We need a crop-spraying quadcopter for the contractors who buy through our farm machinery dealers. They treat small, wet or steep fields where a tractor can't go, and they lose most of their day on the ground between flights. So one person in gloves has to get fresh spray and a charged battery on board without tools and without spilling chemical. Plan for 5,000 aircraft a year. It's a mid-priced machine: it has to earn its keep, and nobody pays extra for exotic looks.

It carries 16 litres, 16 kg of liquid, and runs for 7.5 minutes at a 5.4 kW draw from a 44.4 V pack, because that's what their field chargers take. I want 22 kg ready to fly with the tank empty, and full thrust of at least 1.8 times the laden weight, for gusts. It should put out at least 5 litres a minute in all, with droplets that can be set in flight from about 100 to 500 microns. It flies rows by corrected satellite position and holds its height over the crop by itself.

With the propellers turning it may be 2.3 m long and 2.3 m wide at most. Packed for the road it gets 1.5 by 1.5 m of a pick-up's bed, under a shelf at 550 mm. It must take a laden landing at 2.5 g, also when it drifts sideways. It lives in sun, dust, rain and pesticide, and gets hosed down every evening. Damaged outer parts should be replaceable at the dealer's bench.

The designer's answer:

## What the 16 litres ask of the aircraft

I size for 41 kg at take-off: 16 kg of liquid and about 25 kg of aircraft. That is over the 22 kg wanted, and I would rather size the rotors for the real mass.

- Hover: 41 × 9.81 = 402 N. A rear rotor carries 103 N.
- Full thrust: 200 N a rotor, 800 N in all.
- Landing at 2.5 g: 402 × 2.5 = 1,005 N. The laden mass lies about 14 mm behind the rotors' middle, the feet 238 mm ahead of it and 368 mm behind. A front foot therefore takes 1,005 × 354 / 606 / 2 = 294 N, with half as much along the ground in a drift.
- Energy: 5.4 kW × 0.125 h = 675 Wh.

## Choices that shape the layout

| Question | Chosen | Alternative, and why it loses |
|---|---|---|
| Fit 1.5 × 1.5 m | Fixed arms, folding blades | Rigid propellers 916 mm long, parked fore and aft, make it 2.02 m long. Folding arms put a hinge where a rear arm carries 200 N × 621 mm = 124 N m |
| Rotor drive | Direct outrunner | A 3:1 gear cuts motor torque to a third, but adds four gear sets to lubricate and seal against dust |
| Droplets | Spinning discs | Pressure nozzles change droplet size and flow together; a disc's speed sets size separately |
| Metering | Four peristaltic pumps | One pump needs a shut-off and balancing for each outlet; a pinched tube is its own valve |
| Refill | Exchange the tank | Filling in place keeps the aircraft waiting and needs a hose handled at every stop |

Rotor axes stand 1,104 mm apart. The discs are 916 mm across, so 188 mm remains between neighbours. Two decks, 54 mm apart, hold the arm roots. The tank's sump hangs down through a notch in their rear edges, which keeps the handle's top 492 mm above the ground.

## Getting 200 N out to each corner

The arms are 40 × 1.5 mm aluminium tube. At a rear arm's cross-bolt hole, if the clamp had taken none of the moment, the stress is 200 × 643 / 1,378 mm³ = 93 MPa, before the hole's own concentration. That can treble it, past 6061-T6's yield of about 275 MPa, so the clamp's share and the hole's fatigue must be worked out. A 30 mm tube of the same wall would see 187 MPa there, bend 2.5 times as far, and leave 27 mm inside for two 5.5 mm leads, a signal cable, an 8 mm hose and, at the rear, two antenna leads.

| Rotor | Needed | Available |
|---|---|---|
| Hover torque | 4.7 N m at 2,190 rpm | 5 N m rated |
| Full-thrust torque | 9 N m at 3,100 rpm | 9 N m peak |
| Speed | 3,100 rpm | 90 × 44.4 = 4,000 rpm unloaded |

Two 6902 bearings carry each shaft, and a circlip under the lower one passes on the lift. Each pod leans 2° about its arm, so that thrust helps torque to yaw the aircraft.

Each blade turns on an 8 mm pivot and spreads by its own pull, estimated at 3.4 kN at full speed: 3,400 / (2 × 50.3) = 34 MPa shear in the pivot; its bending across the 12.8 mm fork governs and is still to be calculated. The glass-filled nylon is moulded over an aluminium tang.

## Liquid from tank to leaf

The tank stands on four rubber pads. Its self-closing valve drops into a funnel; a pin there lifts the poppet 5.5 mm, and the valve stays open and sealed with the tank 3 mm high or low. Four hoses leave the socket. Each pump gives 3.6 ml × 390 rpm = 1.4 l/min. The hoses run inside the arms to 58 mm discs under the motors, where the downwash takes the spray. At 16,000 rpm a disc's rim moves at 49 m/s.

## A battery that finds its own plug

Twelve 18 Ah cells give 12 × 3.7 × 18 = 799 Wh. Flared rails lead the pack onto a floating blade socket. Two quarter-turn latches press it 1 mm into foam seats; two more hold the tank.

## Keeping the rotors' shake out of the flight computer

With the tank empty, the front rotors turn at about 1,650 rpm, 27.5 Hz. Four silicone balls of 80 N/m carry the 68.5 g computer: √(4 × 80 / 0.0685) / 2π = 10.9 Hz. The receiver on the upper deck and a downward radar give position and height.

## Pieces and processes at 5,000 a year

| Pieces | Material | Process and what it asks |
|---|---|---|
| Decks, cheeks, bay floor | 5052-H32, 3 mm | Laser and brake; straight bends, tapped in a jig |
| Pump plates, fan lids | 5052-H32 | Blanked in a compound die; plates then bent |
| Beams, spacers, rails, skids, heat sinks | 6063-T6 | Extruded and sawn; constant section, with only the rails' mouths milled wider |
| Arm tubes | 6061-T6 | Drawn tube, sawn and drilled |
| Motor bases, shafts | 6061-T6, 303 stainless | Turned; both bearing seats in one chucking |
| Arm sockets, legs, mounts, hubs, bells | A380 | Die-cast; draft, even walls; all but the sockets get bores or threads cut after |
| Nose, pod shells; battery case | PC-ABS; PC-ABS V0 | Injection moulded; cored bosses |
| Blades, pump bodies, stems, latches | PA6-GF30 | Injection moulded; blades gated at the root |
| Tank | HDPE | Blow moulded; necks cut and bored |
| Tank socket, funnel, discs | Acetal | Injection moulded |

Motors' electrical parts, bearings, cells, pump motors, valve, plugs, receiver and radar are bought.

Carbon arm tubes of the same size would save about 0.5 kg of the 1.2 kg in the tubes. That doesn't close a 3 kg gap, and it costs more than this price level allows.

## Building and mending it

The lower deck comes first, with its potted boards, radar and pumps; then the two sides, the four finished arms, the upper deck, front legs, bay floor and skids. Computer, covers and propellers follow. Tank and battery drop in, and their latches go on last.

Blades, bumpers, discs and shoes come off from outside. A complete arm is laid in before the upper deck, so changing one means lifting that deck.

## Verdict on the brief

| Target | Verdict |
|---|---|
| 5,000 a year | Processes chosen to suit; cycle and assembly times not worked out yet |
| Mid-priced | Not costed; parts and assembly must be priced before release |
| 16 litres, 16 kg | To be tested: fill the first tanks |
| 7.5 min at 5.4 kW, 44.4 V | 675 of a new pack's 799 Wh, before its losses at 122 A: to be tested, also cold. Aged to 80% it holds 639 Wh and misses: it needs larger cells, or earlier replacement if the buyer agrees |
| Hover within 5.4 kW | To be tested. Shafts take up to 4.3 kW, atomisers and pumps 0.44 kW, so the drives must reach 87% efficiency |
| 22 kg, tank empty | Missed: about 25 kg. No cheap change saves 3 kg, so a question to the buyer: may it weigh 25 kg, or is a lighter frame worth a higher price? |
| Thrust 1.8 × weight | 800 / 402 = 2.0 by calculation; to be tested |
| 5 l/min | 5.6 l/min by calculation; to be tested |
| Droplets 100 to 500 microns | To be tested |
| Satellite rows, height hold | Equipment fitted; to be tested |
| 2.3 m turning | Met: 2.02 m each way |
| 1.5 × 1.5 m packed | Met: under 1.3 m each way, blades folded along the sides |
| 550 mm high | Met: 492 mm |
| Gloved change, no tools | No tools: four hand latches, no hose to couple. Gloves: missed. The opening under the tank's handle is about 23 mm high and, at half height, 93 mm long; the battery's is 40 by 110 mm. The tank's handle must therefore rise 17 mm, to 509 mm, and its opening must grow to 110 mm long; spillage to be tested |
| Landing at 2.5 g | To be tested. With 3 mm walls a cast rear leg with 250 N on its foot is estimated at up to 135 MPa, a thin margin below A380's yield of about 160 MPa. Its walls are therefore 4 mm: where the 14 mm deep channel is 42 mm wide, its section modulus rises from 286 to 364 mm³, and 135 × 286 / 364 = 106 MPa. That adds about 0.1 kg for both legs. Still to be worked out: the front legs at 294 N a foot, and the load a sideways drift tips onto the leading feet |
| Sun, dust, rain, chemicals, hosing down | To be tested; boards are potted or in a sealed case. The unpainted PC-ABS needs a UV-stable grade, and the motors' bearings need seals specified |
| Bench repair | Met for blades, bumpers, discs and shoes; a pod's top shell needs its motor out, and an arm the upper deck off |

Risks that stay open:

- A quadcopter can't hold itself up after losing one rotor. The flight computer therefore keeps it inside a fence, at most 5 m up and at 6 m/s or less, and starts to brake all rotors within 0.15 s of losing one. Against the motor's 9 N m and its own drag, a rotor of about 0.018 kg m² needs 0.018 × 325 / 9 × π / 4 = 0.5 s to stop from full speed, 325 rad/s, but it lifts no more in that time than in 0.14 s at full thrust. The other three can therefore add 600 / 25 × 0.3 = 7.2 m/s with the tank empty. Thrown outward and up, it comes down within 17 m on the level, or 30 m down a 30° slope before it rolls, so people stay 40 m outside the fence. Within 40 m of its landing spot it keeps below 2 m and 2 m/s, which makes that 8 m on the level or 14 m down the slope, and the operator waits 15 m behind the spot, level with it or uphill, never below it. A thrown blade can fly farther than any of this, so its reach must be calculated and the distances set by it. The model's drives have no brake, so the controllers must brake electrically; that and the 0.15 s are to be tested.
- The motors have 6% torque in hand in hover and none at full thrust. That is too little on estimates: either the windings' heat on a hot day is shown to be safe, or the motors must grow.
- The blades are estimated to flutter from 3,750 rpm, or 3,250 when hot and damp. The controllers therefore hold the 3,100 rpm limit. Hot and damp, that leaves 5% where aircraft practice asks for at least 15%: the margin is missed, and a fluttering blade can break off. A section or material stiff enough in twist to flutter only above 3,100 × 1.15 = 3,565 rpm hot and damp has to be worked out, together with its drag, its moulding and its pull on the pivot, and shown on a whirl stand; the blade may gain weight.
- The computer's rocking modes, estimated near 15 Hz, are isolated less well than its bounce. A vibration sweep must confirm them, and the attitude loop is set to 3 Hz at most.

The model that follows doesn't have the stiffer blades, the higher and longer tank handle, the UV-stable PC-ABS or the bearings' seals yet. They hold up its release, and so do the pricing, the strength and motor heat checks named above, a thrown blade's reach, the test of the rotors' braking and the buyer's answer on weight, which may change the frame.

design.py (build123d, millimetres) builds the pieces and their assembly, and ends with product, the parts list, where each made piece names the folder of its shop programs. Its other words: bodies: what moves as one, the first standing still; joins: how the copies of a body hold; joints: a tree, each at 0 in the pose drawn; stops: copies that meet at the end of a range; followers: pushed along until they touch; cables: drawn only; order: each copy with the way it comes from, and how far; show: about six seconds of the product at work; carries: the load of its use; yearly: how many are made in a year; spec: the ratings, loads, sizes and flows of such a product; drives: what moves each axis; tools: tool points with their payload; balances: it walks, flies, swims or balances. Part 1 of 5:

FILE: design.py
"""Crop-spraying quadcopter: four direct-drive rotors, four rotary atomisers, a 16 litre tank and a 12-cell battery."""

import functools
import math

from build123d import *


# ---------------------------------------------------------------- sizes

DRAFT = 1.5
PITCH = {3: 0.5, 4: 0.7, 5: 0.8, 6: 1.0}
CLEAR = {3: 3.4, 4: 4.5, 5: 5.5}
PILOT = {2.9: 2.3, 4.2: 3.3}  # for thread-forming screws
CLINCH_HOLE = 5.4  # for an M4 self-clinching nut
UP, DOWN = (0, 0, 1), (0, 0, -1)

# Layout. Each arm has its own frame: the origin where the rotor's axis meets the tube's, x outward along the tube.
MOTOR_XY, ARM_Z = 552, 252
FRONT_ANGLE, REAR_ANGLE = 36, 54
CANT = 2  # each pod is rolled about its tube, so that its thrust helps its torque to yaw the aircraft
TUBE_D, TUBE_WALL, TUBE_TIP = 40, 1.5, -33
FRONT_RING, REAR_RING = -520, -643  # where each tube's cross bolt stands

# Arm socket, from its cross bolt
SOCKET_SPAN, SOCKET_R, SOCKET_HIGH, RING_WIDE = (-60, 22), 22.5, 27, 14
POST_X, POST_Y, LUG_Y, LUG_HIGH, SPLIT = -52, 26, 31, 8, 0.4

# Nose: rows across y of (y, crown, ridge, crease, shoulder, foot of the side), each but the crown as (x, z)
NOSE_WALL = 2.5
NOSE_ROWS = [
    (-475, 255, (66, 252), (98, 240), (148, 226), (146, 192)),
    (-450, 290, (76, 286), (104, 268), (151, 246), (149, 191)),
    (-420, 317, (84, 312), (108, 291), (154, 261), (152, 190)),
    (-370, 345, (87, 340), (104, 310), (158, 278), (156, 189)),
    (-300, 370, (84, 366), (99, 337), (162, 292), (160, 187)),
    (-240, 384, (79, 380), (98, 362), (164, 297), (162, 185)),
    (-185, 392, (77, 389), (97, 375), (166, 300), (164, 183)),
]
NOSE_CHIN = [(-460, 266), (-418, 198), (-372, 176)]  # (y, z): tip, foot of the face, lowest edge
NOSE_CORNER = [(72, -460), (157, -367)]  # (x, y): the corner that carries a scoop
NOSE_EDGE = [(-376, 170), (-316, 197), (-297, 291), (-279, 306), (-231, 320), (-213, 348), (-192, 360), (-203, 387), (-206, 420)]  # (y, z) of the open rear
SCOOP_MOUTH = [(75, 261), (88, 200), (138, 178), (154, 188), (155, 274), (108, 283)]  # (x, z) at the tip
SCOOP_THROAT = [(128, 257), (129, 200), (140, 193), (152, 198), (153, 261), (138, 265)]
SCOOP_Y, SLOT_X, SLOT_Z, SLOT_SIZE = -356, 141, 229, (60, 17)
GRILLE_RIM, GRILLE_T, GRILLE_SLITS = 2, 1.6, (9, 5.5, 2)  # slits: count, pitch, width
NOSE_MARKS = [(x, -398) for x in (-66, 66)], (18, 34), 0.4  # two shallow panels in the top: places, size, depth
NOSE_SEAT, NOSE_SCREW_X, NOSE_SCREW_Z = -388, 60, (200, 314)

# Decks and beams
SHEET, BEND_R, BEND_K = 3, 4, 0.43
LOWER_Z, UPPER_Z = ARM_Z - SOCKET_HIGH - SHEET, ARM_Z + SOCKET_HIGH  # their undersides
DECK_TOP = UPPER_Z + SHEET
TAB_HALF, TAB_EDGE = 70, 8
BEAM_X, BEAM_Y, BEAM_WIDE, BEAM_WALL, SLEEVE_D = 110, (20, 222), 16, 2, 10
SPACER_X, SPACER_Y = 139, (-132, -70)
BEAM_BOLTS, SPACER_BOLTS = (55, 90), (-116, -82)
DECK_REAR = [(150, -62), (173, -36), (175, -22), (163, -2), (184, 24), (185, 37), (174, 44), (146, 42), (118, 62), (118, 102), (102, 102)]
DECK_FRONT = [(100, -340), (142, -268), (150, -240)]
UPPER_EDGE = [*DECK_FRONT, *DECK_REAR, (102, 0), (90, -74)]
LOWER_EDGE = [*DECK_FRONT, *DECK_REAR, (102, 10), (70, -34)]
UPPER_WINDOWS = [(58, 92, -322, -268), (10, 82, -198, -100), (6, 34, -344, -280), (92, 124, -178, -122)]  # (x0, x1, y0, y1), on both sides
LOWER_WINDOWS = [(22, 58, -202, -174), (11, 48, -88, -48), (52, 92, -322, -268), (6, 34, -362, -288), (6, 44, -158, -104)]
GROMMET, GROMMET_HOLE = (118, -140), 20  # for the rear hoses
GUARD_EDGE, GUARD_SCREW = [(-119, 12), (-133, 23), (-156, 23), (-156, 17), (-140, 16), (-133, 9)], (-126, 8)  # (y, z from the arms): it shields the rear hose
TANK_PAD, TANK_PAD_X, TANK_PAD_Y = (20, 32, 8), 123, (-96, 28)  # under the stiff edges of the tank, 3 higher than the bolts' heads

# Battery bay
CHEEK_X = BEAM_X - BEAM_WIDE / 2 - SHEET
LATCH_Z, FLANGE_X, FLANGE_Y = 362, 132, (140, 218)  # each cheek's top is bent outward and carries two latches
CHEEK_EDGE = [(FLANGE_Y[0], 332), (136, 281), (106, 281), (106, 215), (222, 215), (222, 322), (FLANGE_Y[1], 330)]  # (y, z)
CHEEK_WINDOW = (156, 190, 310, 343)
FLOOR_Z, BAY_Y, GUIDE_Y = 95, 204, 114
GUIDE_SECTION, GUIDE_TOP = (10, 15), 279
RAIL_SECTION, RAIL_GROOVE, RAIL_LIP, RAIL_TOP, RAIL_PORT = (12, 28), (6, 8.6), 3.7, 361, (-3.8, 10)
RAIL_FLARE = (3, 12)  # at the groove's mouth: wider each way, and long
BAY_SCREW_Z, RAIL_SCREW_Z, LEG_SCREW_Y = (237, 267), 345, 172
RAIL_FOOT, RAIL_FOOT_T, RAIL_FOOT_Z, RAIL_FOOT_SCREW = (9, 4, 25), 4.2, 97, 19  # a drop on each guide and rail: its two radii and their distance
FLOOR_LEDGE = 2  # the floor stands so far past the rails
TONGUE_Z, TONGUE_HALF = 16, 24  # the floor's tongue carries the tank's socket
RAMP_EDGE = [(-34, LOWER_Z), (1.5, 135), (2.5, 85), (-5, 85), (-62, LOWER_Z)]  # (y, z): it leads the tank's sump back to the guides
RAMP_HALF, RAMP_WALL, RAMP_SCREWS = 14, 2.4, [(0, -40), (0, -51)]

# Latches: a ball plunger's sleeve runs in a groove under each and stops it at both ends, where its ball drops into a dimple
LATCH_X, LATCH_REACH, LATCH_T, LATCH_HUB, LATCH_RIB, LATCH_PIVOT = 114, 40, 5, 5.8, 14, 6
LATCH_SWING, DETENT_R, DETENT_WIDE, DETENT_DEEP = 90, 14, 5.3, 2
LATCH_SEATS = {"battery": (192, 180, -1), "tank": (152, 235, 1)}  # on the right: y, heading when shut, and the way that it opens

# Battery: 12 cells of 18 Ah, 44.4 V, 800 Wh
PACK_HALF, PACK_DEEP, PACK_Z, PACK_WALL = 86, 52, (112, LATCH_Z), 2.5
PACK_TONGUE, TONGUE_TAPER = (6.5, 4), 30  # with the rails' flare it finds its groove from 6 mm off
HANDLE_GAP, PACK_WELL, HANDLE_BAR = (110, 40), 20, (13, 18)  # the opening for a gloved hand, how far it is sunk, the bar's section
CELL_SIZE, CELL_COUNT, CELL_Z = (11.5, 94, 170), 12, 142
CELL_PAD, CELL_LINER = (12, 9), (3.5, 2.5)  # foam, free and fitted: at the stack's ends, where it lets the cells swell 8%, and round their edges
FENCE_HIGH, LEAD_WAY, PACK_RIBS = 10, 15, 5  # the busbars run between the two shells' ribs
PACK_SCREWS = [(68, 126), (68, 346)]
PLUG_SIZE, PLUG_SCREW_X, PLUG_KEY, PLUG_TRAVEL = (56, 20), 36, (0, 5), 4  # the plug hangs clear of the socket by the travel
PLUG_SIGNALS = [(x, -5) for x in (-4.5, -1.5, 1.5, 4.5)]
SEAT_PAD, SEAT_X = (18, 28, 15), 71  # the pack stands on two of them, and its latches press it 1 mm in
KEYPAD_SIZE, KEYPAD_Z, KEYPAD_HOLE = (64, 22), 326, 5  # the same hole in the other shell takes a vent

# Shoulder cover
SHOULDER_WALL = 2.5
SHOULDER_FOOT = [(111, -212), (153, -228), (160, -170), (161, -98), (156, -98), (112, -180)]
SHOULDER_CROWN = [(114, -206, 346), (137, -213, 336), (137, -168, 349), (116, -176, 351), (151, -170, 318), (158, -102, 292)]
SHOULDER_ARCH = [(-240, 278), (-128, 278), (-150, 304), (-176, 315), (-240, 315)]  # (y, z)
SHOULDER_SCREWS = [(117, -223), (129, -227)]

# Tank: corners (x, y, z) of its facets, before the edges are rounded to TANK_EDGE
TANK_EDGE, TANK_WALL = 7, 2.4
TANK_FLOOR = DECK_TOP + TANK_PAD[2] + TANK_EDGE
TANK_BODY = [*((x, y, TANK_FLOOR + (x - TANK_PAD_X) / 56) for x, y in ((0, -179), (72, -176), (128, -130), (141, -63), (137, 86), (102, 122), (58, 135), (0, 137))),
             (0, -180, 394), (73, -177, 392), (130, -132, 378), (143, -63, 376), (139, 86, 385), (0, 138, 414), (58, 136, 412),
             (0, -125, 443), (54, -122, 441), (78, -50, 439), (106, 116, 416), (0, 20, 440)]
TANK_SUMP = [(0, 12, 74), (50, 13, 77), (90, 40, 79), (90, 98, 79), (0, 100, 74), (0, 6, 320), (53, 8, 320), (94, 36, 320), (94, 98, 320), (0, 100, 320)]
TANK_FUNNEL = [(0, -84, 310), (81, -81, 310), (81, 50, 310), (0, 53, 310), (0, 18, 186), (64, 20, 189), (64, 50, 189), (0, 53, 186)]
TANK_BLENDS = [  # in the hollows: under the body, and at the handle's two feet
    [(0, 9, 284), (52, 11, 284), (91, 38, 284), (91, 95, 284), (0, 97, 284), (0, -6, 299), (57, -5, 299), (106, 30, 299), (106, 108, 299), (0, 112, 299)],
    [(0, -61, 288), (75, -58, 288), (75, 30, 288), (0, 30, 288), (0, -82, 299), (86, -79, 299), (86, 30, 299), (0, 30, 299)],
    [(0, -104, 463), (8, -104.5, 463), (0, -106, 430), (9, -106.5, 430), (0, -130, 432), (8, -130, 432)],
    [(0, -108, 452), (7, -108.5, 452), (7, -114, 453), (0, -94, 438), (22, -95, 435), (0, -140, 424), (29, -134, 428)],
    [(0, 13, 451), (8, 13, 451), (0, -4, 434), (22, -2, 430), (24, 30, 428), (0, 32, 432)]]
TANK_CREST = [(0, 52, 443), (36, 54, 442), (44, 116, 442), (0, 118, 443), (0, 0, 405), (70, 4, 405), (64, 129, 405), (0, 132, 405)]
TANK_POCKET, POCKET_EDGE = (82, 107, LATCH_Z - 1, LATCH_Z + LATCH_RIB + 6), 4  # in each rear corner, for a latch: inner x, front y, ledge, roof
HANDLE_PATH, HANDLE_HALF, HANDLE_DEPTH = [(-156, 404), (-86, 484), (-1, 480), (9, 469), (22, 420)], 10, 6  # (y, z)
FILLER_Y, FILLER_D, FILLER_TOP = 86, 53, 468
FILLER_PITCH, THREAD_Z, THREAD_TURNS, RUN_IN = 4, 459.5, 1.5, 25  # each end of a thread sinks into its wall over so many degrees
THREAD_SECTION = [(26.2, -1.4), (27.6, -0.7), (27.6, 0.7), (26.2, 1.4)]  # (radius, z)
CAP_THREAD, CAP_DROP = [(27, -0.55), (28.1, -1.2), (28.1, 1.2), (26.85, 0.65)], 1.74  # 1 deep, so that it strips off its core; it lies so far under the neck's
OUTLET_Y, OUTLET_D, OUTLET_ROOT, OUTLET_END, OUTLET_BORE = 54, 28, 24.6, 54, 20
OUTLET_THREAD, OUTLET_THREAD_Z = [(12, -1.5), (OUTLET_D / 2, -0.4), (OUTLET_D / 2, 0.4), (12, 1.5)], OUTLET_END + 2.5
VALVE_THREAD, VALVE_RISE = [(14.5, -1.55), (12.7, -0.55), (12.7, 0.55), (14.5, 1.55)], 1.8  # it lies so far over the outlet's
CAP_D, CAP_Z, CAP_RIBS, CAP_WALL, CAP_BORE = 62, (454, 479), 12, 2.2, 27.8
GASKET_BORE, GASKET_T, GASKET_SQUEEZE, VENT_HOLE = 45, 2, 0.3, 4.8
# The tank's socket: its pin lifts the poppet 5.5, and the valve is open and sealed with the tank 3 higher or lower
SPIGOT_D, SPIGOT_END, SPIGOT_NOSE, POPPET_LIFT, SOCKET_TOP = 13.7, 27, 3, 5.5, 38.5
SPOUT_Z, SPOUT_X, SPOUT_END, BARREL_D = 5, 4.6, 30, 19
FUNNEL_HIGH, FUNNEL_ANGLE = 8, 30  # with the spigot's nose it catches the spigot 6 mm off centre
SEAL_BORE, SEAL_CORD, SEAL_Z = 11.5, 1.6, SPIGOT_END + 4.8  # the O-ring on the spigot
NECK_SEAL_BORE, NECK_SEAL_Z = 17.4, OUTLET_END + 4  # and that in the outlet's reamed bore, clear of the mould's seams
SOCKET_EARS = [(15, 14), (-15, 14)]

# Pumps: the rollers squeeze the tube's two walls by 18%; 3.6 ml a turn gives 1.4 litres a minute each at 390 rpm; tube and pins are greased
PUMP_X, PUMP_Y, PUMP_Z, PUMP_STEP, PLATE_T = 80, -108, 180, 72, 2
PLATE_SCREWS = [(PUMP_X - 14, PUMP_Y + y) for y in (-63, 0, 63)]
RACE_R, PUMP_WALL, PUMP_DEEP, PUMP_NECK = 27, 2.5, 28, 38
TRACK_WIDE, TRACK_DEEP = 16.8, 3.5  # a ledge in the housing and a rim on the cover keep the flattened tube under the rollers
HOSE_D, HOSE_BORE, ROLLER_D, ROLLER_LONG, ROLLER_R, PIN_D = 9.6, 6.4, 16, 15.6, 16.5, 4
CARRIER_Z, CARRIER_T, CARRIER_GAP, ROLLER_CHAMFER, PIN_LONG = 4.8, 3, 16, 0.5, 20
PUMP_SCREWS = [(0, 32), (32, -16), (-32, -16)]
GEAR_D, GEAR_LONG, GEAR_PCD, GEAR_BOSS, GEAR_SHAFT, GEAR_FLAT = 36, 68, 28, 18, 8, 7

# Electronics
BOARD_T, BOARD_LIFT = 1.6, 4
POWER_BOARD, POWER_Y, POWER_EARS = (96, 70), -130, (-22, 22)
SPRAY_BOARD, SPRAY_Y, SPRAY_EARS = (72, 48), -325, (0,)
FLIGHT_BOARD, FLIGHT_Y = (70, 60), -312
BOARD_INSET, BOARD_HOLE, DRIVER_HOLE = 5, 3.2, 8
TRAY_WALL, TRAY_GAP, TRAY_EAR, TRAY_EAR_T = 1.5, 0.8, 7, 2.5  # the ear's screw stands so far from the board
RESIN_COVER, RESIN_BACK = 3, 1.5  # over a board's parts side, and over a rotor controller's back
CLIP_REACH, CLIP_T, MAIN_LEAD = 14, 1.2, 9  # the P-clips on the battery leads
FLOOR_CLIPS, DECK_CLIP, CLIP_DROP = [(0, 180), (0, 168)], (140, 28), 15
# Pads and plugs, from each board's middle
MAIN_Y, MAIN_POLE_X, MAIN_SIGNALS, MAIN_SIZE = 22, 9, [(-19, -2), (-19, 2)], (44, 16, 8)
ARM_PLUGS, SPRAY_OUTLET, FLIGHT_OUTLET = [(27.5, -28), (27.5, 28)], (-9, -26.5), (9, -27)
ARM_SOCKETS = [(s * 40, y, turn) for y, turn in ((-14.5, 0), (14.5, 180)) for s in (1, -1)]  # x, y, angle
ARM_POLES, CONNECTOR_SIZE = [(0, -5.5), (0, 5.5)], (11, 21, 10)  # plus and minus in the socket's own frame; each half of the connector
BATTERY_HOLE, LEAD_HOLE, PHASE_HOLE = 7, 3.8, 3.2
SPRAY_INLET, PUMP_PLUGS, FLIGHT_PLUG_Y, PLUG_HIGH = (0, -16), [(7.5, 9), (-7.5, 9), (22.5, 9), (-22.5, 9)], 7, 12
ESC_LEADS, ESC_CAN, ESC_SPINNER, PHASE_Y = [(-19, -11), (-19, 11)], (-18, 22.5), (-18, -22.5), (-8, 0, 8)
PHASE_PLUG, PHASE_JOINT = (7, 25), 14  # the motor's plug meets its socket at this height
CASE_WALL, CASE_HIGH, CASE_EAR_T, CASE_POST = 2, 17.8, 3, 9
CASE_EAR_X, CASE_EAR_Y, CASE_EAR_HALF = 48, 40, 7.5  # an ear in the middle of each side, close in, so that the case rocks about as softly as it bounces
CASE_GAP, CASE_HOLE, CASE_VENT, LID_GASKET = (4, 1), 7, (20, 0), (2.5, 2)  # round the board; for a grommet; the gasket, free and fitted
DAMPER_HIGH, DAMPER_NECK, DAMPER_BORE = 15, 7, 4  # its height under the computer's weight
DAMPER_BALL, DAMPER_WALL = (20, 10.6), 0.6  # wide and thin, so that it isolates at the rotors' speed with the tank empty
RECEIVER_SIZE, RECEIVER_Y = (84, 44, 24), -226
RADAR_SIZE, RADAR_Y = (64, 56, 24), -250
ESC_OUTLINE, ESC_Z, ESC_SCREWS = [(43, 39), (35.5, 46), (21, 46), (17, 55), (-17, 55), (-21, 46), (-24, 43)], 4, [(x, y) for x in (-6, 26) for y in (30, -30)]
SINK_X, SINK_HALF, SINK_BASE, PAD_T, LEAD_X = (-12, 32), 33.5, 2.5, 0.5, 37
# The bell's fan draws air in under the pod, along the heat sink's fins and up through the platform
AIR_INLETS, AIR_OUTLETS = (29.5, 4, 36, (45, 135, 225, 315)), (38, 11, (32, -32))  # radius, width, (arc,) angles

# Antennas, from the rear arm's axis
ANTENNA_X, TOWER_D, TOWER_HIGH, CLAMP_LONG, CLAMP_LUG = -491, 36, 38, 38, 33
POST_D, POST_COLLAR, POST_TOP, STUB_D, STUB_END, RADOME_RIM = 23, 48, 111, 19, 113, 33
POST_FLUTES = (8, 10, 20.5)  # in the collar: count, diameter, radius of their floor
COAX_D, COAX_HOLE, COAX_DUCT = 1.8, 6, 28  # the leads leave the tube at its sides, where lift doesn't stress it, and rise in the clamp's ribs
GROMMET_LIP = (1.5, 1.2)  # past the hole's edge, and thick

# Pod, in the arm's frame
POD_WALL, POD_TOP, POD_SHOULDER, POD_BAND, POD_BOTTOM = 2, 25, 21.5, 14.5, -55
POD_PLAN = [(60, 24), (38, 58), (29, 62), (-29, 62), (-59, 40), (-67, 22)]
POD_BEVEL = [2, 8, 9, 9, 7, 5]  # how far each of those edges, from the first to the tube, leans in above the band
POD_NECK = [(-84, 25.5), (-72, 26.5), (-56, 34), (-40, 36)]  # (x, half width)
POD_SCREWS, POD_OPENING, POD_COLLAR = (27, 52.5), 60, 115
LENS_SIZE = (48, 24)
BUMPER_ROWS, BUMPER_WALL = [(36, 63, 17.5), (58, 53, 17), (82, 35, 12)], 2.5  # (x, half width, half height)
BUMPER_CORNERS, BUMPER_RIDGE = (9, 8.5, 4.5), (9, 2.6)
BUMPER_RECESS, BUMPER_SCREWS = (28, 7.5, 5), [(16, 3.8), (-16, 3.8)]
STEM_D, STEM_FLANGE, STEM_END, STEM_FLOOR, STEM_SCREWS = 34, 25.5, -116, -80, [(0, 21.5), (0, -21.5)]
DISC_D, DISC_Z, DISC_RIBS, FEED_X, JET_ANGLE = 58, -123, 24, -25, 20
SPINNER_D, SPINNER_HIGH, SPINNER_HOLES = 27.9, 25, [(8, 0), (-8, 0), (0, 9.5), (0, -9.5)]  # the atomiser's motor
SPINNER_HEX = (12, 3)  # its hub drives the disc, and the disc holds it while the nut is turned: across flats, height

# Motor mount
PLATFORM_Z, PLATFORM_R = (18, POD_TOP - POD_WALL), 46
SADDLE_X, SADDLE_R, SADDLE_SCREWS, LOCK_X = -80, 22.6, [(x, y) for x in (-53, -40) for y in (26.5, -26.5)], -43
CAP_LUG = 6
SHELL_SCREW_R, MOTOR_PCD = 40, 48
PILOT_RELIEF = 0.3  # under the motor's pilot, so that only its flange seats

# Motor: 84 x 22 stator with 24 teeth, 28 magnets, two 6902 bearings
BASE_Z, BASE_D, BASE_PILOT, BASE_FLANGE = (21, 60), 58, 34, 7
STATOR_D, STATOR_BORE, STATOR_Z, TEETH, MAGNETS = 84, 36, (34, 56), 24, 28
MAGNET_RING_D, MAGNET_Z = 95, (33, 57)
SHAFT_D, SHAFT_Z, SHAFT_HEAD, BEARING_D, BEARING_WIDE = 15, (18, 76), 20, 28, 7
JOURNAL_D, SHAFT_BORE, SHAFT_HOLLOW = SHAFT_D - 0.012, 10, 51  # g6: the inner rings slide, so that the wave washer preloads both bearings
BEARING_Z, PRELOAD_GAP = (BASE_Z[0], 51), 0.8

# Bell and propeller
BELL_D, BELL_Z, BELL_CONE, LID_D, LID_T = 100, (26, 69.5), (46, 60), 92, 1.5
VENTS, VENT_WIDE, VENT_SKEW, VENT_FLOOR, VENT_R = 32, 3.6, 45, 61.5, (42, 52)
SPOKES, LID_SCREW_R = 6, 33  # a screw holds the lid on each spoke
HUB_Z, HUB_POSTS, HUB_CAP_T = (78, 85), (11, 10.5), 5
HUB_CHEEK, HUB_RECESS, BALANCE_Z = (9.5, 10.6, 19), (6.5, 16.8, 82), 89  # (half width, inner y, outer y); (half width, floor y, lower z)
PIVOT_X, PIVOT_D, BLADE_ROOT, BLADE_EYE, BUSH_D, BUSH_LONG = 35, 8, 11, 32, 12, 10  # the eye is sized for glass fibre
TANG_T, TANG_KEYS = 2.5, [(x, 0, 5) for x in (15, 24.5, 34)]  # the root is moulded over a tang and keyed through it, so that no nylon is over 6.2 thick
TANG_EDGE = [(43, 5), (35, 9), (14, 9), (6, 13), (-5, 13), (-11.5, 7)]
TANG_RESTS, TANG_STOPS, TANG_PIN = [(10, 4.5), (10, -4.5), (-9, 0)], [(-11.5, 4.5), (-11.5, -4.5)], 2.5  # where the mould's pins hold it, and square it
WASHER_T, WASHER_D, SPRING_GAP = 0.5, 24, 0.8  # a wave washer takes up the stack's tolerance of 0.4 and sets the blade's friction
BLADE_Z, HUB_CAP_Z = HUB_Z[1] + SPRING_GAP + WASHER_T + BLADE_ROOT / 2, HUB_Z[1] + SPRING_GAP + 2 * WASHER_T + BLADE_ROOT
PIVOT_LONG = 22
BUSH_SEAT, BLADE_HEEL = BUSH_D - 0.04, BLADE_EYE / 2 - 0.5
NUT_SEAT = HUB_CAP_Z + HUB_CAP_T - PIVOT_LONG  # the lock nut is tight on the pivot's shoulder and doesn't bend the fork
BLADE_ANGLES = [11.5, 17, 100, 109]
BLADE_FOLD = (-110, 112)
# A rear rotor lifts 103 N of the 41 kg at take-off at 2,190 rpm with 4.7 N m, and 200 N at 3,100 rpm with 9 N m.
# A blade then pulls 1.7 and 3.4 kN. It flutters from 3,750 rpm, or 3,250 when the nylon is hot and damp.
# Blade rows: (distance from the pivot, leading edge, trailing edge, twist, thickness, rise)
BLADE_ROWS = [(8, 13.5, -13.5, 0, 10.7, 0), (22, 14, -15.5, 1, 9, 0), (45, 21, -28, 6, 5.8, -0.4), (68, 26, -44, 19, 6, 0), (90, 28, -56, 19, 6.1, 0),
              (165, 27, -48, 18, 6.1, 0), (265, 23, -37, 14, 6, 0), (365, 17, -28, 11, 4.5, 0), (415, 14, -24, 9, 2.6, 0), (423, 10, -23, 9, 2, 4)]

# Landing gear
SKID_X, SKID_SECTION, SKID_EDGE, SKID_Z, FOOT_Z, FOOT_T = 249, (30, 8), 1, 3, 14, 7
SKID_CHANNEL = (25, 4.5)  # underneath, for the screws' heads
FOOT_Y, SKID_END = (-238, 368), 12  # the feet's screws, and how far the skid runs past them
SHOE_SPAN, SHOE_HALF, SHOE_SCREWS = (-17, 68), 19, [(8, 56), (-8, 56)]
BRACE_T, BRACE_EDGE = 6, [(65, -247), (136, -286), (183, -286), (183, -238), (140, -226), (65, -227)]  # from a front leg to two of the arm's bolts
LEG_TOP = LOWER_Z - BRACE_T
FRONT_LEG_FACE = [(-286, LEG_TOP), (-366, 138), (-254, FOOT_Z)]  # (y, z): top, knee, toe
FRONT_LEG_BACK = [(-228, FOOT_Z), (-227.75, FOOT_Z + FOOT_T), (-247, FOOT_Z + 12), (-339, 140), (-240, LEG_TOP - FOOT_T), (-240, LEG_TOP)]
FRONT_LEG_EDGES = [(LOWER_Z + 8, 138, 178), (138, 179, 222), (FOOT_Z - 8, 238, 267)]  # (z, inner x, outer x)
FRONT_LEG_SCREWS, KNEE_R, KNEE_HOLLOW_R, LEG_DRAFT = [(158, -272), (172, -252)], 45, 40, 2.5
LEG_WALL = 5  # of the front leg's channel
REAR_LEG_ROOT, REAR_LEG_ANGLE, REAR_LEG_DEEP, REAR_LEG_WALL = (123, 226), 46.5, 14, 4
REAR_LEG_EDGE = [(0, 297), (190, 104), (201, 76), (202, FOOT_Z), (176, FOOT_Z), (176, 76), (0, 214)]  # (along the leg, z)
REAR_LEG_RIBS, REAR_LEG_CORED = [9, 28, 48, 66, 100, 112, 145, 160, 176], 6.5  # a zigzag in its hollow back, along the lower and the upper edge in turn
REAR_PAD, REAR_PAD_T = [(156, 222), (236, 215), (236, 297), (156, 297)], 9  # (y, z)


# ---------------------------------------------------------------- features

CUT, KEEP = Mode.SUBTRACT, Mode.INTERSECT
SIDE = Plane.YZ  # sketches in (y, z), depth along x
FRONT = Plane(origin=(0, 0, 0), x_dir=(1, 0, 0), z_dir=(0, -1, 0))  # sketches in (x, z), depth along -y


def lean(depth, angle=DRAFT):
    return abs(depth) * math.tan(math.radians(angle))


def polar(radius, angle):
    return radius * math.cos(math.radians(angle)), radius * math.sin(math.radians(angle))


def ring(radius, count, start=0):
    return [polar(radius, start + 360 * k / count) for k in range(count)]


def grid(x, y):
    return [(x, y), (-x, y), (-x, -y), (x, -y)]


def across_x(half):
    """An outline from its half at x > 0."""
    return [*half, *((-x, y) for x, y in reversed(half) if x)]


def across_y(half):
    """An outline from its half at y > 0."""
    return [*half, *((x, -y) for x, y in reversed(half) if y)]


def oblong(x0, x1, y0, y1, corner=0):
    if not corner:
        return [(x0, y0), (x1, y0), (x1, y1), (x0, y1)]
    c = corner
    return [(x0 + c, y0), (x1 - c, y0), (x1, y0 + c), (x1, y1 - c), (x1 - c, y1), (x0 + c, y1), (x0, y1 - c), (x0, y0 + c)]


def inset(points, by):
    """The outline with its edges moved inward, by one distance or by one for each edge."""
    edges = list(zip(points, [*points[1:], points[0]]))
    way = math.copysign(1, sum(a[0] * b[1] - a[1] * b[0] for a, b in edges))
    lines = []
    for (a, b), d in zip(edges, by if isinstance(by, list) else [by] * len(edges)):
        nx, ny = (way * v / math.dist(a, b) for v in (a[1] - b[1], b[0] - a[0]))
        lines.append((nx, ny, nx * a[0] + ny * a[1] + d))
    return [((c * q - b * r) / (a * q - b * p), (a * r - c * p) / (a * q - b * p)) for (a, b, c), (p, q, r) in zip([lines[-1], *lines], lines)]


def rim(points, z, on=Plane.XY, radius=0):
    """A closed outline at height z of a plane, its corners rounded to radius."""
    wire = Wire.make_polygon([(x, y, 0) for x, y in points])
    if radius:
        wire = Face(wire).fillet_2d(radius, wire.vertices()).outer_wire()
    return wire.moved(on.location * Pos(0, 0, z))


def stack(*levels, on=Plane.XY):
    """A faceted solid through (height, outline) or (height, outline, corner radius) levels."""
    return Solid.make_loft([rim(level[1], level[0], on, *level[2:]) for level in levels], ruled=True)


def prism(points, z0, z1, draft=0, radius=0, on=Plane.XY):
    """An outline extruded from z0 to z1; with draft it narrows on the way."""
    start = Face(rim(points, z0, on, radius))
    if not draft:
        return Solid.extrude(start, on.z_dir * (z1 - z0))
    if not radius:
        return stack((z0, points), (z1, inset(points, lean(z1 - z0, draft))), on=on)
    return extrude(start, abs(z1 - z0), on.z_dir * (z1 - z0), taper=draft, mode=Mode.PRIVATE).solid()


def turned(profile, on=Plane.XY):
    """A (radius, z) profile revolved about the plane's normal."""
    return Solid.revolve(Face(Wire.make_polygon([(r, 0, z) for r, z in profile])), 360, Axis.Z).moved(on.location)


def pins(places, d, z0, z1, draft=0, on=Plane.XY):
    """Round bosses or holes from z0 to z1, d across at z0; with draft they narrow on the way."""
    tip = d / 2 - math.copysign(lean(z1 - z0, draft), draft)
    return [turned([(0, z0), (d / 2, z0), (tip, z1), (0, z1)]).moved(on.location * Pos(x, y)) for x, y in places]


def drilled(holes):
    """The room of jig-drilled holes: (mouth, direction, diameter, depth, thread or 0, thread depth)."""
    tools = []
    for mouth, way, d, depth, thread, length in holes:
        start = [(0, 0), (thread / 2, 0), (thread / 2, length), (d / 2, length)] if thread else [(0, 0), (d / 2, 0)]
        profile = list(dict.fromkeys([*start, (d / 2, depth), (0, depth + 0.3 * d)]))
        tools.append(turned(profile, Plane(origin=mouth, z_dir=way)))
    return tools


def tapped(mouth, way, thread, length):
    return mouth, way, round(thread - PITCH[thread], 2), length + 2.5 * PITCH[thread], thread, length


def tapped_through(mouth, way, thread, wall):
    return tapped(mouth, way, thread, wall + 2.5 * PITCH[thread])


def plain(mouth, way, d, depth):
    return mouth, way, d, depth, 0, 0


def hull(points, grown=0):
    """The faceted solid round some points, grown so that its edges take that radius."""
    solid = ConvexPolyhedron(points, mode=Mode.PRIVATE).solid()
    return solid.offset_3d(None, grown, kind=Kind.ARC) if grown else solid


def both_sides(points):
    return [(s * x, y, z) for x, y, z in points for s in ((1, -1) if x else (1,))]


def other_hand(part, about=Plane.YZ):
    with BuildPart() as twin:
        add(part)
        mirror(about=about, mode=Mode.REPLACE)
    return twin.part


def shrunk(solid, wall):
    """The room in a faceted solid that is open underneath."""
    for face in solid.faces():
        if face.normal_at().Z > -0.99:
            solid = solid.split(Plane(face).offset(-wall), keep=Keep.BOTTOM)
    return solid


def half_sleeve(x0, x1, r, slope=2):
    """The upper half of a round sleeve along x, its ends leaning in for draft."""
    with BuildPart() as sleeve:
        add(pins([(0, 0)], 2 * r, x0, x1, on=SIDE))
        add(prism(oblong(x0, x1, -2 * r, 2 * r), SPLIT, r + 1, slope), mode=KEEP)
    return sleeve.part


def machined(blank, holes):
    with BuildPart() as piece:
        add(blank)
        add(drilled(holes), mode=CUT)
    return piece.part


def flat(edge, radius=0, holes=(), windows=(), window_r=5):
    """A flat pattern: an outline less round holes (x, y, diameter) and windows."""
    with BuildSketch() as sketch:
        add(Face(rim(edge, 0, radius=radius)))
        for x, y, d in holes:
            with Locations((x, y)):
                Circle(d / 2, mode=CUT)
        for window in windows:
            add(Face(rim(window, 0, radius=window_r)), mode=CUT)
    return sketch.sketch


def allowance(thickness):
    return math.pi / 2 * (BEND_R + BEND_K * thickness)


def folded(pattern, thickness, bends=(), half=300):
    """A sheet bent square along x, within half of the middle, at each (y where the bend starts, 1 up or -1 down), one after the other toward -y."""
    def beyond(y):
        return prism(oblong(-half, half, y - 600, y), -1, thickness + 1)

    rest, place = extrude(pattern, thickness, UP, mode=Mode.PRIVATE), Location()
    with BuildPart() as sheet:
        for y, way in bends:
            axis = Axis((0, y, thickness + BEND_R if way > 0 else -BEND_R), (-way, 0, 0))
            add((rest - beyond(y)).moved(place))
            add(Solid.revolve((rest & beyond(y)).faces().sort_by(Axis.Y)[-1], 90, axis).moved(place))
            rest &= beyond(y - allowance(thickness))
            place = place * Pos(axis.position) * Rot(-90 * way, 0, 0) * Pos(-axis.position) * Pos(0, allowance(thickness))
        add(rest.moved(place))
    return sheet.part


def mirrored(points):
    return [(s * x, y) for s in (1, -1) for x, y in points]


# ---------------------------------------------------------------- the four arms: front right, front left, rear right, rear left

CORNERS = [(1, -1, -FRONT_ANGLE, -1), (-1, -1, 180 + FRONT_ANGLE, 1), (1, 1, REAR_ANGLE, 1), (-1, 1, 180 - REAR_ANGLE, -1)]  # side, end, heading, sense of rotation
ARMS = [Pos(sx * MOTOR_XY, sy * MOTOR_XY, ARM_Z) * Rot(0, 0, heading) for sx, sy, heading, _ in CORNERS]
PODS = [arm * Rot(corner[3] * CANT, 0, 0) for arm, corner in zip(ARMS, CORNERS)]
ROTORS = [pod * Rot(0, 0, angle - corner[2]) for pod, corner, angle in zip(PODS, CORNERS, BLADE_ANGLES)]
SOCKETS = [arm * Pos(x, 0) for arm, x in zip(ARMS, (FRONT_RING, FRONT_RING, REAR_RING, REAR_RING))]


def spot(place, *point):
    return tuple(round(v, 4) for v in (place * Pos(*point)).position)


def heading(place, *way):
    return tuple(round(v, 6) for v in (place * Pos(*way)).position - place.position)


ARM_BOLTS = [spot(socket, x, y)[:2] for socket in SOCKETS for x, y in ((0, 0), (POST_X, POST_Y), (POST_X, -POST_Y))]
DECK_BOLTS = ARM_BOLTS + mirrored([(BEAM_X, y) for y in BEAM_BOLTS] + [(SPACER_X, y) for y in SPACER_BOLTS])
LEG_BOLTS = [(x, y) for x, y in ARM_BOLTS if y < BRACE_EDGE[-1][1]]
FRAME_BOLTS = [bolt for bolt in DECK_BOLTS if bolt not in LEG_BOLTS]


# ---------------------------------------------------------------- nose and shoulders

def nose_scoops(wall):
    return [stack(*((y, inset([(s * x, z) for x, z in outline], -1.1 * wall)) for y, outline in ((1 - NOSE_CHIN[0][0], SCOOP_MOUTH), (-SCOOP_Y - wall, SCOOP_THROAT))), on=FRONT) for s in (1, -1)]


@functools.cache
def nose_body(wall):
    """The hood's outside, or with a wall the room in it; both run on past the open rear."""
    outlines = [across_x([(0, crown), *rest, (rest[-1][0] - 18, rest[-1][1] - 16)]) for _, crown, *rest in NOSE_ROWS]
    wires = []
    for k, (row, points) in enumerate(zip(NOSE_ROWS, outlines)):
        fore, aft, walls = max(k - 1, 0), min(k + 1, len(NOSE_ROWS) - 1), []
        for i, (a, b) in enumerate(zip(points, [*points[1:], points[0]])):  # a sloping panel is thicker in the section
            dx, dz = (sum(outlines[aft][j % len(points)][c] - outlines[fore][j % len(points)][c] for j in (i, i + 1)) / 2 for c in (0, 1))
            walls.append(wall * math.hypot(1, (dx * (b[1] - a[1]) - dz * (b[0] - a[0])) / math.dist(a, b) / (NOSE_ROWS[aft][0] - NOSE_ROWS[fore][0])))
        p = [Vector(x, row[0], z) for x, z in inset(points, walls)]
        wires.append(Wire([Edge.make_three_point_arc(p[-1], p[0], p[1]), *(Edge.make_line(a, b) for a, b in zip(p[1:], p[2:]))]))
    tip, foot, low = NOSE_CHIN
    (x0, y0), (x1, y1) = NOSE_CORNER
    profile = [(tip[0], 430), tip, foot, (2 * low[0] - foot[0], 2 * low[1] - foot[1]), (-150, 140), (-150, 430)]
    plan = across_x([(x0 - (x1 - x0) / 4, y0 - (y1 - y0) / 4), (x1 + (x1 - x0) / 4, y1 + (y1 - y0) / 4), (200, -150)])
    with BuildPart() as body:
        add(Solid.make_loft(wires))
        add(prism(inset(profile, wall), -200, 200, on=SIDE), mode=KEEP)
        add(prism(inset(plan, wall), 100, 450), mode=KEEP)
        add(nose_scoops(wall), mode=CUT)
    return body.part


def nose_front():
    """All that lies ahead of the hood's open rear."""
    return prism([(-520, NOSE_EDGE[0][1]), *NOSE_EDGE, (-520, NOSE_EDGE[-1][1])], -220, 220, on=SIDE)


NOSE_SCREWS = mirrored([(NOSE_SCREW_X, z) for z in NOSE_SCREW_Z])


def screw_bosses(places, d, pilot, z0, z1, on=Plane.XY):
    """Bosses for thread-forming screws from their faces at z0, cored all along."""
    return [boss - hole for boss, hole in zip(pins(places, d, z0, z1, -0.5, on), pins(places, pilot, z0, z1, 0.5, on))]


def make_nose():
    places, (wide, long), deep = NOSE_MARKS
    with BuildPart() as room:
        add(nose_body(NOSE_WALL))
        add(screw_bosses(NOSE_SCREWS, 8, PILOT[4.2], -NOSE_SEAT, 470, FRONT), mode=CUT)  # bosses for the decks' tabs
    with BuildPart() as marks:
        for x, y in places:
            add(prism(oblong(x - wide / 2, x + wide / 2, y - long / 2, y + long / 2), 300, 360, radius=4))
        add(nose_body(0).moved(Pos(0, deep, -deep)), mode=CUT)
    with BuildPart() as nose:
        add(nose_body(0))
        add(room.part, mode=CUT)
        add(marks.part, mode=CUT)
        add(nose_front(), mode=KEEP)
        with BuildSketch(FRONT.offset(1 - SCOOP_Y)):
            with Locations((SLOT_X, SLOT_Z), (-SLOT_X, SLOT_Z)):
                SlotOverall(*SLOT_SIZE, rotation=90)
        extrude(amount=-NOSE_WALL - 2, mode=CUT)  # cooling air for the boards
    return nose.part


def make_intake_grille():
    (long, wide), (count, pitch, slit) = SLOT_SIZE, GRILLE_SLITS
    with BuildPart() as grille:
        with BuildSketch():
            SlotOverall(long + 2 * GRILLE_RIM, wide + 2 * GRILLE_RIM, rotation=90)
            with GridLocations(0, pitch, 1, count):
                SlotOverall(wide - 6, slit, mode=CUT)
        extrude(amount=GRILLE_T)
        with BuildSketch():
            SlotOverall(long - 0.2, wide - 0.2, rotation=90)
            SlotOverall(long - 2.6, wide - 2.6, rotation=90, mode=CUT)
        extrude(amount=-NOSE_WALL)
    return grille.part


def shoulder_body():
    return hull([(x, y, DECK_TOP) for x, y in SHOULDER_FOOT] + SHOULDER_CROWN)


def shoulder_arch():
    with BuildPart() as arch:
        add(prism(SHOULDER_ARCH, 130, 200, on=SIDE))
        add(prism(oblong(135, 220, -260, -100), 270, 320, 2), mode=KEEP)
    return arch.part


@functools.cache
def make_right_shoulder():
    with BuildPart() as cover:
        add(prism([(111.5, -211), (111.5, -229), (134, -234), (134, -219)], DECK_TOP, DECK_TOP + SHOULDER_WALL))  # foot
        add(shoulder_body())
        add(shrunk(shoulder_body(), SHOULDER_WALL), mode=CUT)
        add(shoulder_arch(), mode=CUT)
        add(pins(SHOULDER_SCREWS, CLEAR[3], DECK_TOP, DECK_TOP + SHOULDER_WALL), mode=CUT)
    return cover.part


def make_left_shoulder():
    return other_hand(make_right_shoulder())


# ---------------------------------------------------------------- tank

def helical(section, z, turns, sunk=0):
    """A (radius, z) section swept up a right-hand helix of the filler's pitch, from the height z on the x axis; both ends sink into the wall by so much."""
    def outline(points, angle):
        return Wire.make_polygon([(*polar(r, angle), z + dz + FILLER_PITCH * angle / 360) for r, dz in points])

    path = Helix(FILLER_PITCH, FILLER_PITCH * turns, FILLER_D / 2, (0, 0, z), mode=Mode.PRIVATE)
    ridges = [sweep(Face(outline(section, 0)), path, is_frenet=True, mode=Mode.PRIVATE).solid()]
    for end, way in ((0, -1), (360 * turns, 1)) * bool(sunk):
        ridges.append(Solid.make_loft([outline([(r + t * sunk, (1 - 0.4 * t) * dz) for r, dz in section], end + way * t * RUN_IN) for t in (0, 0.5, 1)]))
    return ridges


def tank_pockets(wall):
    (x, y, ledge, roof), r = TANK_POCKET, POCKET_EDGE
    corners = [(x + r + out, y + r + dy - lean(out, 2), z + way * (r - lean(out, 2))) for out in (0, 70) for dy in (0, 70) for z, way in ((ledge, 1), (roof, -1))]
    return [hull([(s * x, y, z) for x, y, z in corners], r + wall) for s in (1, -1)]


@functools.cache
def tank_body(wall):
    """The tank's outside, or with a wall the room in it, before its filler is opened."""
    grown = TANK_EDGE - wall
    with BuildPart() as body:
        for corners in (TANK_BODY, TANK_SUMP, TANK_FUNNEL, TANK_CREST, *TANK_BLENDS):
            add(hull(both_sides(corners), grown))
        for (y0, z0), (y1, z1) in zip(HANDLE_PATH, HANDLE_PATH[1:]):
            ny, nz = (v * HANDLE_DEPTH / 2 / math.dist((y0, z0), (y1, z1)) for v in (z0 - z1, y1 - y0))
            bar = [(x, y + s * f * ny, z + s * f * nz) for y, z in ((y0, z0), (y1, z1)) for s in (1, -1) for x, f in ((0, 1.2), (HANDLE_HALF, 1))]
            add(hull(both_sides(bar), grown))
        for y, d, root, end, lid in ((FILLER_Y, FILLER_D, 452.5, FILLER_TOP, wall), (OUTLET_Y, OUTLET_ROOT, 64.5, OUTLET_END, 0)):
            way, r = math.copysign(1, end - root), d / 2 - wall
            knee, tip = root - way * 0.41 * wall, end - way * lid
            add(turned([(0, tip), (r, tip), (r, knee), (r + 5, knee - 5 * way), (0, knee - 5 * way)]).moved(Pos(0, y)))
        add(tank_pockets(wall), mode=CUT)
        if not wall:
            with Locations((0, FILLER_Y)):
                add(helical(THREAD_SECTION, THREAD_Z, THREAD_TURNS, -1.4))
            with Locations((0, OUTLET_Y)):
                add(helical(OUTLET_THREAD, OUTLET_THREAD_Z, THREAD_TURNS))
    return body.part

TANK_HOLES = [plain((0, FILLER_Y, FILLER_TOP), DOWN, FILLER_D - 6, 6), plain((0, OUTLET_Y, OUTLET_END), UP, OUTLET_BORE, 13)]


def make_tank():
    with BuildPart() as tank:
        add(tank_body(0))
        add(tank_body(TANK_WALL), mode=CUT)
        add(drilled(TANK_HOLES), mode=CUT)
    return tank.part


CAP_SEAT = FILLER_TOP + GASKET_T - GASKET_SQUEEZE
CAP_RIM = CAP_D / 2 - 2  # the bore that takes the vent lid


def make_cap():
    r, (z0, z1), roof, seat = CAP_D / 2, CAP_Z, CAP_SEAT + CAP_WALL, GASKET_BORE / 2 + 0.5
    with BuildPart() as cap:
        add(turned([(CAP_BORE + 0.1, z0), (r, z0), (r - 0.4, z1), (CAP_RIM, z1), (CAP_RIM - 0.1, roof), (VENT_HOLE / 2, roof), (VENT_HOLE / 2, CAP_SEAT), (CAP_BORE - 0.1, CAP_SEAT)]))
        add(turned([(seat - 1.3, CAP_SEAT), (seat + 0.03, CAP_SEAT), (seat, CAP_SEAT - 3), (seat - 1.2, CAP_SEAT - 3)]))  # the gasket is stretched over it
        add(helical(CAP_THREAD, THREAD_Z - CAP_DROP, THREAD_TURNS, 1.2))
        with PolarLocations(0, CAP_RIBS, 180 / CAP_RIBS):
            add(stack((z0, oblong(r - 1, r + 1.2, -1.8, 1.8)), (CAP_SEAT + 2, oblong(r - 1, r + 0.2, -1.3, 1.3))))  # grip
        with PolarLocations(0, CAP_RIBS):
            add(prism(oblong(r - 6, r + 2, -1.7, 1.7), z1, z1 - 3, 3), mode=CUT)  # air comes in under the lid
    return cap.part


def make_vent_lid():
    r, z = CAP_D / 2 - 0.5, CAP_Z[1]
    spigot = [(CAP_RIM - 1.4, z + 0.4), (CAP_RIM - 1.3, z - 1.6), (CAP_RIM - 0.2, z - 1.6), (CAP_RIM - 0.02, z)]
    with BuildPart() as lid:
        add(turned([(0, z + 0.4), (7.6, z + 0.4), (8.6, z + 1.2), (r - 4.6, z + 1.2), *spigot, (r, z), (r - 0.2, z + 1.2), (r - 4, z + 3), (8, z + 3), (7, z + 2.2), (0, z + 2.2)]))
    return lid.part


SPOUTS = [Plane(origin=(x, 0, SPOUT_Z), z_dir=way) for x, way in ((SPOUT_X, (0, -1, 0)), (-SPOUT_X, (0, -1, 0)), (0, (1, 0, 0)), (0, (-1, 0, 0)))]


def spout_bore(spout, end=SPOUT_END):
    return pins([(0, 0)], 3.5, 2.5, end, -0.6, on=spout)[0]


SOCKET_Z = TONGUE_Z + SHEET
BARREL_TOP = SOCKET_TOP - SOCKET_Z


def make_tank_socket():
    """Takes the valve's spigot, lifts its poppet with a pin and feeds four hoses."""
    r, top, pin = SPIGOT_D / 2, BARREL_TOP, SPIGOT_END + POPPET_LIFT - SOCKET_Z
    with BuildPart() as socket:
        add(turned([(0, 0), (r + 2.9, 0), (r + 3, SPOUT_Z), (BARREL_D / 2 + 0.2, top - 3), (BARREL_D / 2, top - 3), (BARREL_D / 2, top), (0, top)]))
        for spout in SPOUTS:
            add(turned([(0, 4), (3.1, 4), (3.1, SPOUT_END - 6), (3.6, SPOUT_END - 5.7), (2.8, SPOUT_END), (0, SPOUT_END)], spout))
        for x, y in SOCKET_EARS:
            with Locations(Rot(0, 0, math.degrees(math.atan2(y, x)))):
                add(prism(oblong(r + 1, math.hypot(x, y), -1.5, 1.5), SPOUT_Z, 0, DRAFT))
        add(pins(SOCKET_EARS, 7.6, SPOUT_Z, 0, DRAFT))
        add(turned([(0, pin), (1.3, pin), (1.6, 2.5), (r + 0.1, 2.5), (r + 0.25, top - 0.7), (r + 0.6, top), (0, top)]), mode=CUT)
        add(pins(SOCKET_EARS, CLEAR[3], 0, SPOUT_Z, -0.6) + [spout_bore(spout) for spout in SPOUTS], mode=CUT)
    return socket.part


FUNNEL_THROAT = SPIGOT_D / 2 + 0.5
FUNNEL_MOUTH = FUNNEL_THROAT + lean(FUNNEL_HIGH, FUNNEL_ANGLE)


def make_socket_funnel():
    """Spin-welded onto the socket's barrel."""
    seat = BARREL_D / 2
    with BuildPart() as funnel:
        add(turned([(FUNNEL_THROAT, 0), (seat, 0), (seat, -2.6), (seat + 0.3, -3), (seat + 1.6, -3), (seat + 1.8, 3), (FUNNEL_MOUTH + 1.4, FUNNEL_HIGH - 0.8), (FUNNEL_MOUTH + 1.4, FUNNEL_HIGH), (FUNNEL_MOUTH, FUNNEL_HIGH)]))
    return funnel.part


def ramp_pilots(top=LOWER_Z):
    return pins(RAMP_SCREWS, PILOT[4.2] - 0.1, LOWER_Z - 11.5, top, -0.6)


def make_tank_ramp():
    """A rim round a web, from the middle outward."""
    with BuildPart() as ramp:
        for s in (1, -1):
            add(prism(RAMP_EDGE, 0, s * RAMP_HALF, 0.7, on=SIDE))
            add(prism(inset(RAMP_EDGE, RAMP_WALL), s * RAMP_HALF, s * RAMP_WALL / 2, 0.7, on=SIDE), mode=CUT)
        add(pins(RAMP_SCREWS, 7.6, LOWER_Z - 1, LOWER_Z - 13.5, 1))
        add(ramp_pilots(), mode=CUT)
    return ramp.part


# ---------------------------------------------------------------- pod

POD_BEVELS = [*POD_BEVEL, *POD_BEVEL[-2::-1], POD_BEVEL[0]]


@functools.cache
def pod_body(side, wall):
    """The outside of the pod's upper (1) or lower (-1) half, or with a wall the room in it, from the parting at z = 0."""
    plan, start, band = inset(across_y(POD_PLAN), wall), -side * bool(wall), side * (POD_BAND - 0.5 * wall)
    with BuildPart() as body:
        add(stack((start, plan), (band, inset(plan, lean(band))), (side * (POD_SHOULDER - wall), inset(plan, POD_BEVELS))))
        if side > 0:
            add(turned([(0, 10), (POD_COLLAR / 2 - wall, 10), (POD_COLLAR / 2 - 0.5 - wall, 21 - wall / 2), (52 - wall / 2, POD_TOP - wall), (0, POD_TOP - wall)]))
        else:
            add(turned([(0, -10), (54 - wall, -10), (52 - wall, -31 + wall / 3), (35 - wall / 2, POD_BOTTOM + wall), (0, POD_BOTTOM + wall)]))
        necks = [(x + wall * (k == 0), across_x([(w - wall, start), (w - wall - lean(11), side * (11.5 - wall / 2)), (w - 13 - wall / 2, side * (POD_TOP - wall))])) for k, (x, w) in enumerate(POD_NECK)]
        add(stack(*necks, on=SIDE))
    return body.part


def pod_notches():
    """The ways through the pod's rim: two windows for the lenses, and the tube's."""
    (long, high), side = LENS_SIZE, POD_PLAN[2][1]
    window = across_x([(long / 2 - 0.3, high / 2), (long / 2, 0), (long / 2 - 0.3, -high / 2)])
    return [prism(window, s * (side - POD_WALL - 0.6), s * (side + 1), on=FRONT) for s in (1, -1)] + pins([(0, 0)], TUBE_D + 0.1, POD_NECK[0][0] - 1, POD_NECK[0][0] + 3, on=SIDE)


def pod_shell(side, inner):
    with BuildPart() as room:
        add(pod_body(side, POD_WALL))
        add(inner, mode=CUT)
    with BuildPart() as shell:
        add(pod_body(side, 0))
        add(room.part, mode=CUT)
        add(pod_notches(), mode=CUT)
        rear = POD_NECK[0][0]
        add(prism([(rear - 1, -38 * side), (rear - 1, 0), (rear, 0), (rear + lean(38), side * 38), (rear - 1, side * 38)][1:], -40, 40, on=FRONT), mode=CUT)  # draft on the neck's end
    return shell.part


SHELL_SCREWS = [polar(SHELL_SCREW_R, a) for a in (75, 120, -75, -120)]
BUMPER_SEAT = POD_PLAN[0][0]
BUMPER_HOLES = [plain((BUMPER_SEAT, y, z), (-1, 0, 0), PILOT[2.9], 8) for y, z in BUMPER_SCREWS]


def platform_ways(z0, z1):
    """For the motor's plug, and for cooling air."""
    (wide, long), (radius, d, angles) = PHASE_PLUG, AIR_OUTLETS
    slot = prism(oblong(LEAD_X - wide / 2 - 0.6, LEAD_X + wide / 2 + 0.6, -long / 2 - 0.8, long / 2 + 0.8), z0, z1, 2, radius=3)
    return [slot, *pins([polar(radius, a) for a in angles], d, z0, z1, 2)]


def pod_top_blank():
    pads = [prism(oblong(BUMPER_SEAT - 6.6, BUMPER_SEAT, y - 2.6, y + 2.6), 0, 24, -0.5) for y, _ in BUMPER_SCREWS]
    with BuildPart() as top:
        add(pod_shell(1, screw_bosses(grid(*POD_SCREWS), 6.2, PILOT[2.9], 0, 24) + pads))
        add(pins([(0, 0)], POD_OPENING, 22, 26) + pins(SHELL_SCREWS, CLEAR[3], 22, 26), mode=CUT)
        add(platform_ways(POD_TOP + 1, POD_TOP - POD_WALL - 1), mode=CUT)
    return top.part


def make_pod_top():
    return machined(pod_top_blank(), BUMPER_HOLES)


def pod_wells(grown=0):
    return pins(grid(*POD_SCREWS), 6.4 + 2 * grown, grown - 3, -40, -1)


def make_pod_bottom():
    radius, wide, arc, angles = AIR_INLETS
    with BuildPart() as bottom:
        add(pod_shell(-1, pins(grid(*POD_SCREWS), 10, 0, -40, -1) + pins(STEM_SCREWS, 6.5, POD_BOTTOM + 10, POD_BOTTOM, -1)))
        add(pod_wells(), mode=CUT)
        add(pins(grid(*POD_SCREWS), 3.2, 0, -3), mode=CUT)
        add(pins(STEM_SCREWS, PILOT[2.9], POD_BOTTOM, POD_BOTTOM + 8.5, 0.5), mode=CUT)
        add(pins([(FEED_X, 0)], 10, POD_BOTTOM, POD_BOTTOM + 3) + pins([(0, 0)], 22, POD_BOTTOM, POD_BOTTOM + 3), mode=CUT)  # hose; atomiser leads
        with BuildSketch(Plane.XY.offset(POD_BOTTOM)):
            for a in angles:
                SlotArc(Edge.make_three_point_arc(*(polar(radius, a + s * arc / 2) for s in (-1, 0, 1))), wide)
        extrude(amount=POD_WALL, mode=CUT)  # air comes in, and water drains
    return bottom.part


def make_lens():
    long, high = LENS_SIZE
    with BuildPart() as lens:
        add(prism(oblong(-long / 2 - 3, long / 2 + 3, 2 - high / 2, high / 2 - 2), -1.4, 0))  # caught behind the shells' wall
        add(prism(oblong(0.35 - long / 2, long / 2 - 0.35, 0.05 - high / 2, high / 2 - 0.05), 0, 2.6))
    return lens.part


def bumper_body(wall):
    half, high, deep = BUMPER_RECESS
    tip, (wide, proud) = BUMPER_ROWS[-1][0], BUMPER_RIDGE
    with BuildPart() as body:
        rows = [(x - wall * (k == 2) - bool(wall) * (k == 0), w + wall * 0.4 * (k != 1) - 1.2 * wall, h - wall) for k, (x, w, h) in enumerate(BUMPER_ROWS)]
        add(stack(*((x, oblong(-w, w, -h, h, corner - 0.6 * wall)) for (x, w, h), corner in zip(rows, BUMPER_CORNERS)), on=SIDE))
        if not wall:
            for s in (1, -1):  # two ridges on top and underneath
                ridges = [(x - 0.5 * (k == 2), s * (0.42 * w + 8), h + proud) for k, (x, w, h) in enumerate(rows)]
                add(stack(*((x, oblong(y - wide / 2 - 0.02 * (tip - x), y + wide / 2, -h, h, 2)) for x, y, h in ridges), on=SIDE))
        add(prism(oblong(-half - wall, half + wall, -high - wall, high + wall, 2), tip + 1, tip - deep - wall, 3, on=SIDE), mode=CUT)
    return body.part


def bumper_wells(grown=0):
    return pins(BUMPER_SCREWS, 6 + 2 * grown, BUMPER_SEAT + 2.5 - grown, BUMPER_ROWS[-1][0], -1, on=SIDE)


def bumper_seat():
    """The pod's outside, with its bevels and its collar."""
    plan = inset(across_y(POD_PLAN), -0.05)
    bevelled = inset(plan, POD_BEVELS)
    return stack((-POD_SHOULDER, bevelled), (-POD_BAND, plan), (POD_BAND, plan), (POD_SHOULDER, bevelled)).fuse(*pins([(0, 0)], POD_COLLAR + 0.2, 0, POD_TOP))


def make_bumper():
    with BuildPart() as room:
        add(bumper_body(BUMPER_WALL))
        add(pins(BUMPER_SCREWS, 10, BUMPER_SEAT, BUMPER_ROWS[-1][0], -1, on=SIDE), mode=CUT)
    with BuildPart() as bumper:
        add(bumper_body(0))
        add(room.part, mode=CUT)
        add(bumper_seat(), mode=CUT)
        add(bumper_wells() + pins(BUMPER_SCREWS, 3.2, BUMPER_SEAT - 1, BUMPER_SEAT + 3, on=SIDE), mode=CUT)
    return bumper.part


# ---------------------------------------------------------------- atomiser

def stem_notch():
    """The way of the hose through the stem's flange, down to the spout's bracket."""
    return stack((STEM_END + 3, oblong(FEED_X - 9, -STEM_D / 2 - 0.9, -5, 5)), (POD_BOTTOM + 1, oblong(FEED_X - 9, -STEM_D / 2 + 0.1, -6.5, 6.5)))


# The jet leaves the barb's foot inward and strikes the disc's hub, inside the ribs
JET_HOLE = [plain((3 - STEM_D / 2, 0, STEM_END + 2.4), (-polar(1, JET_ANGLE)[0], 0, polar(1, JET_ANGLE)[1]), 2.5, 11.8)]
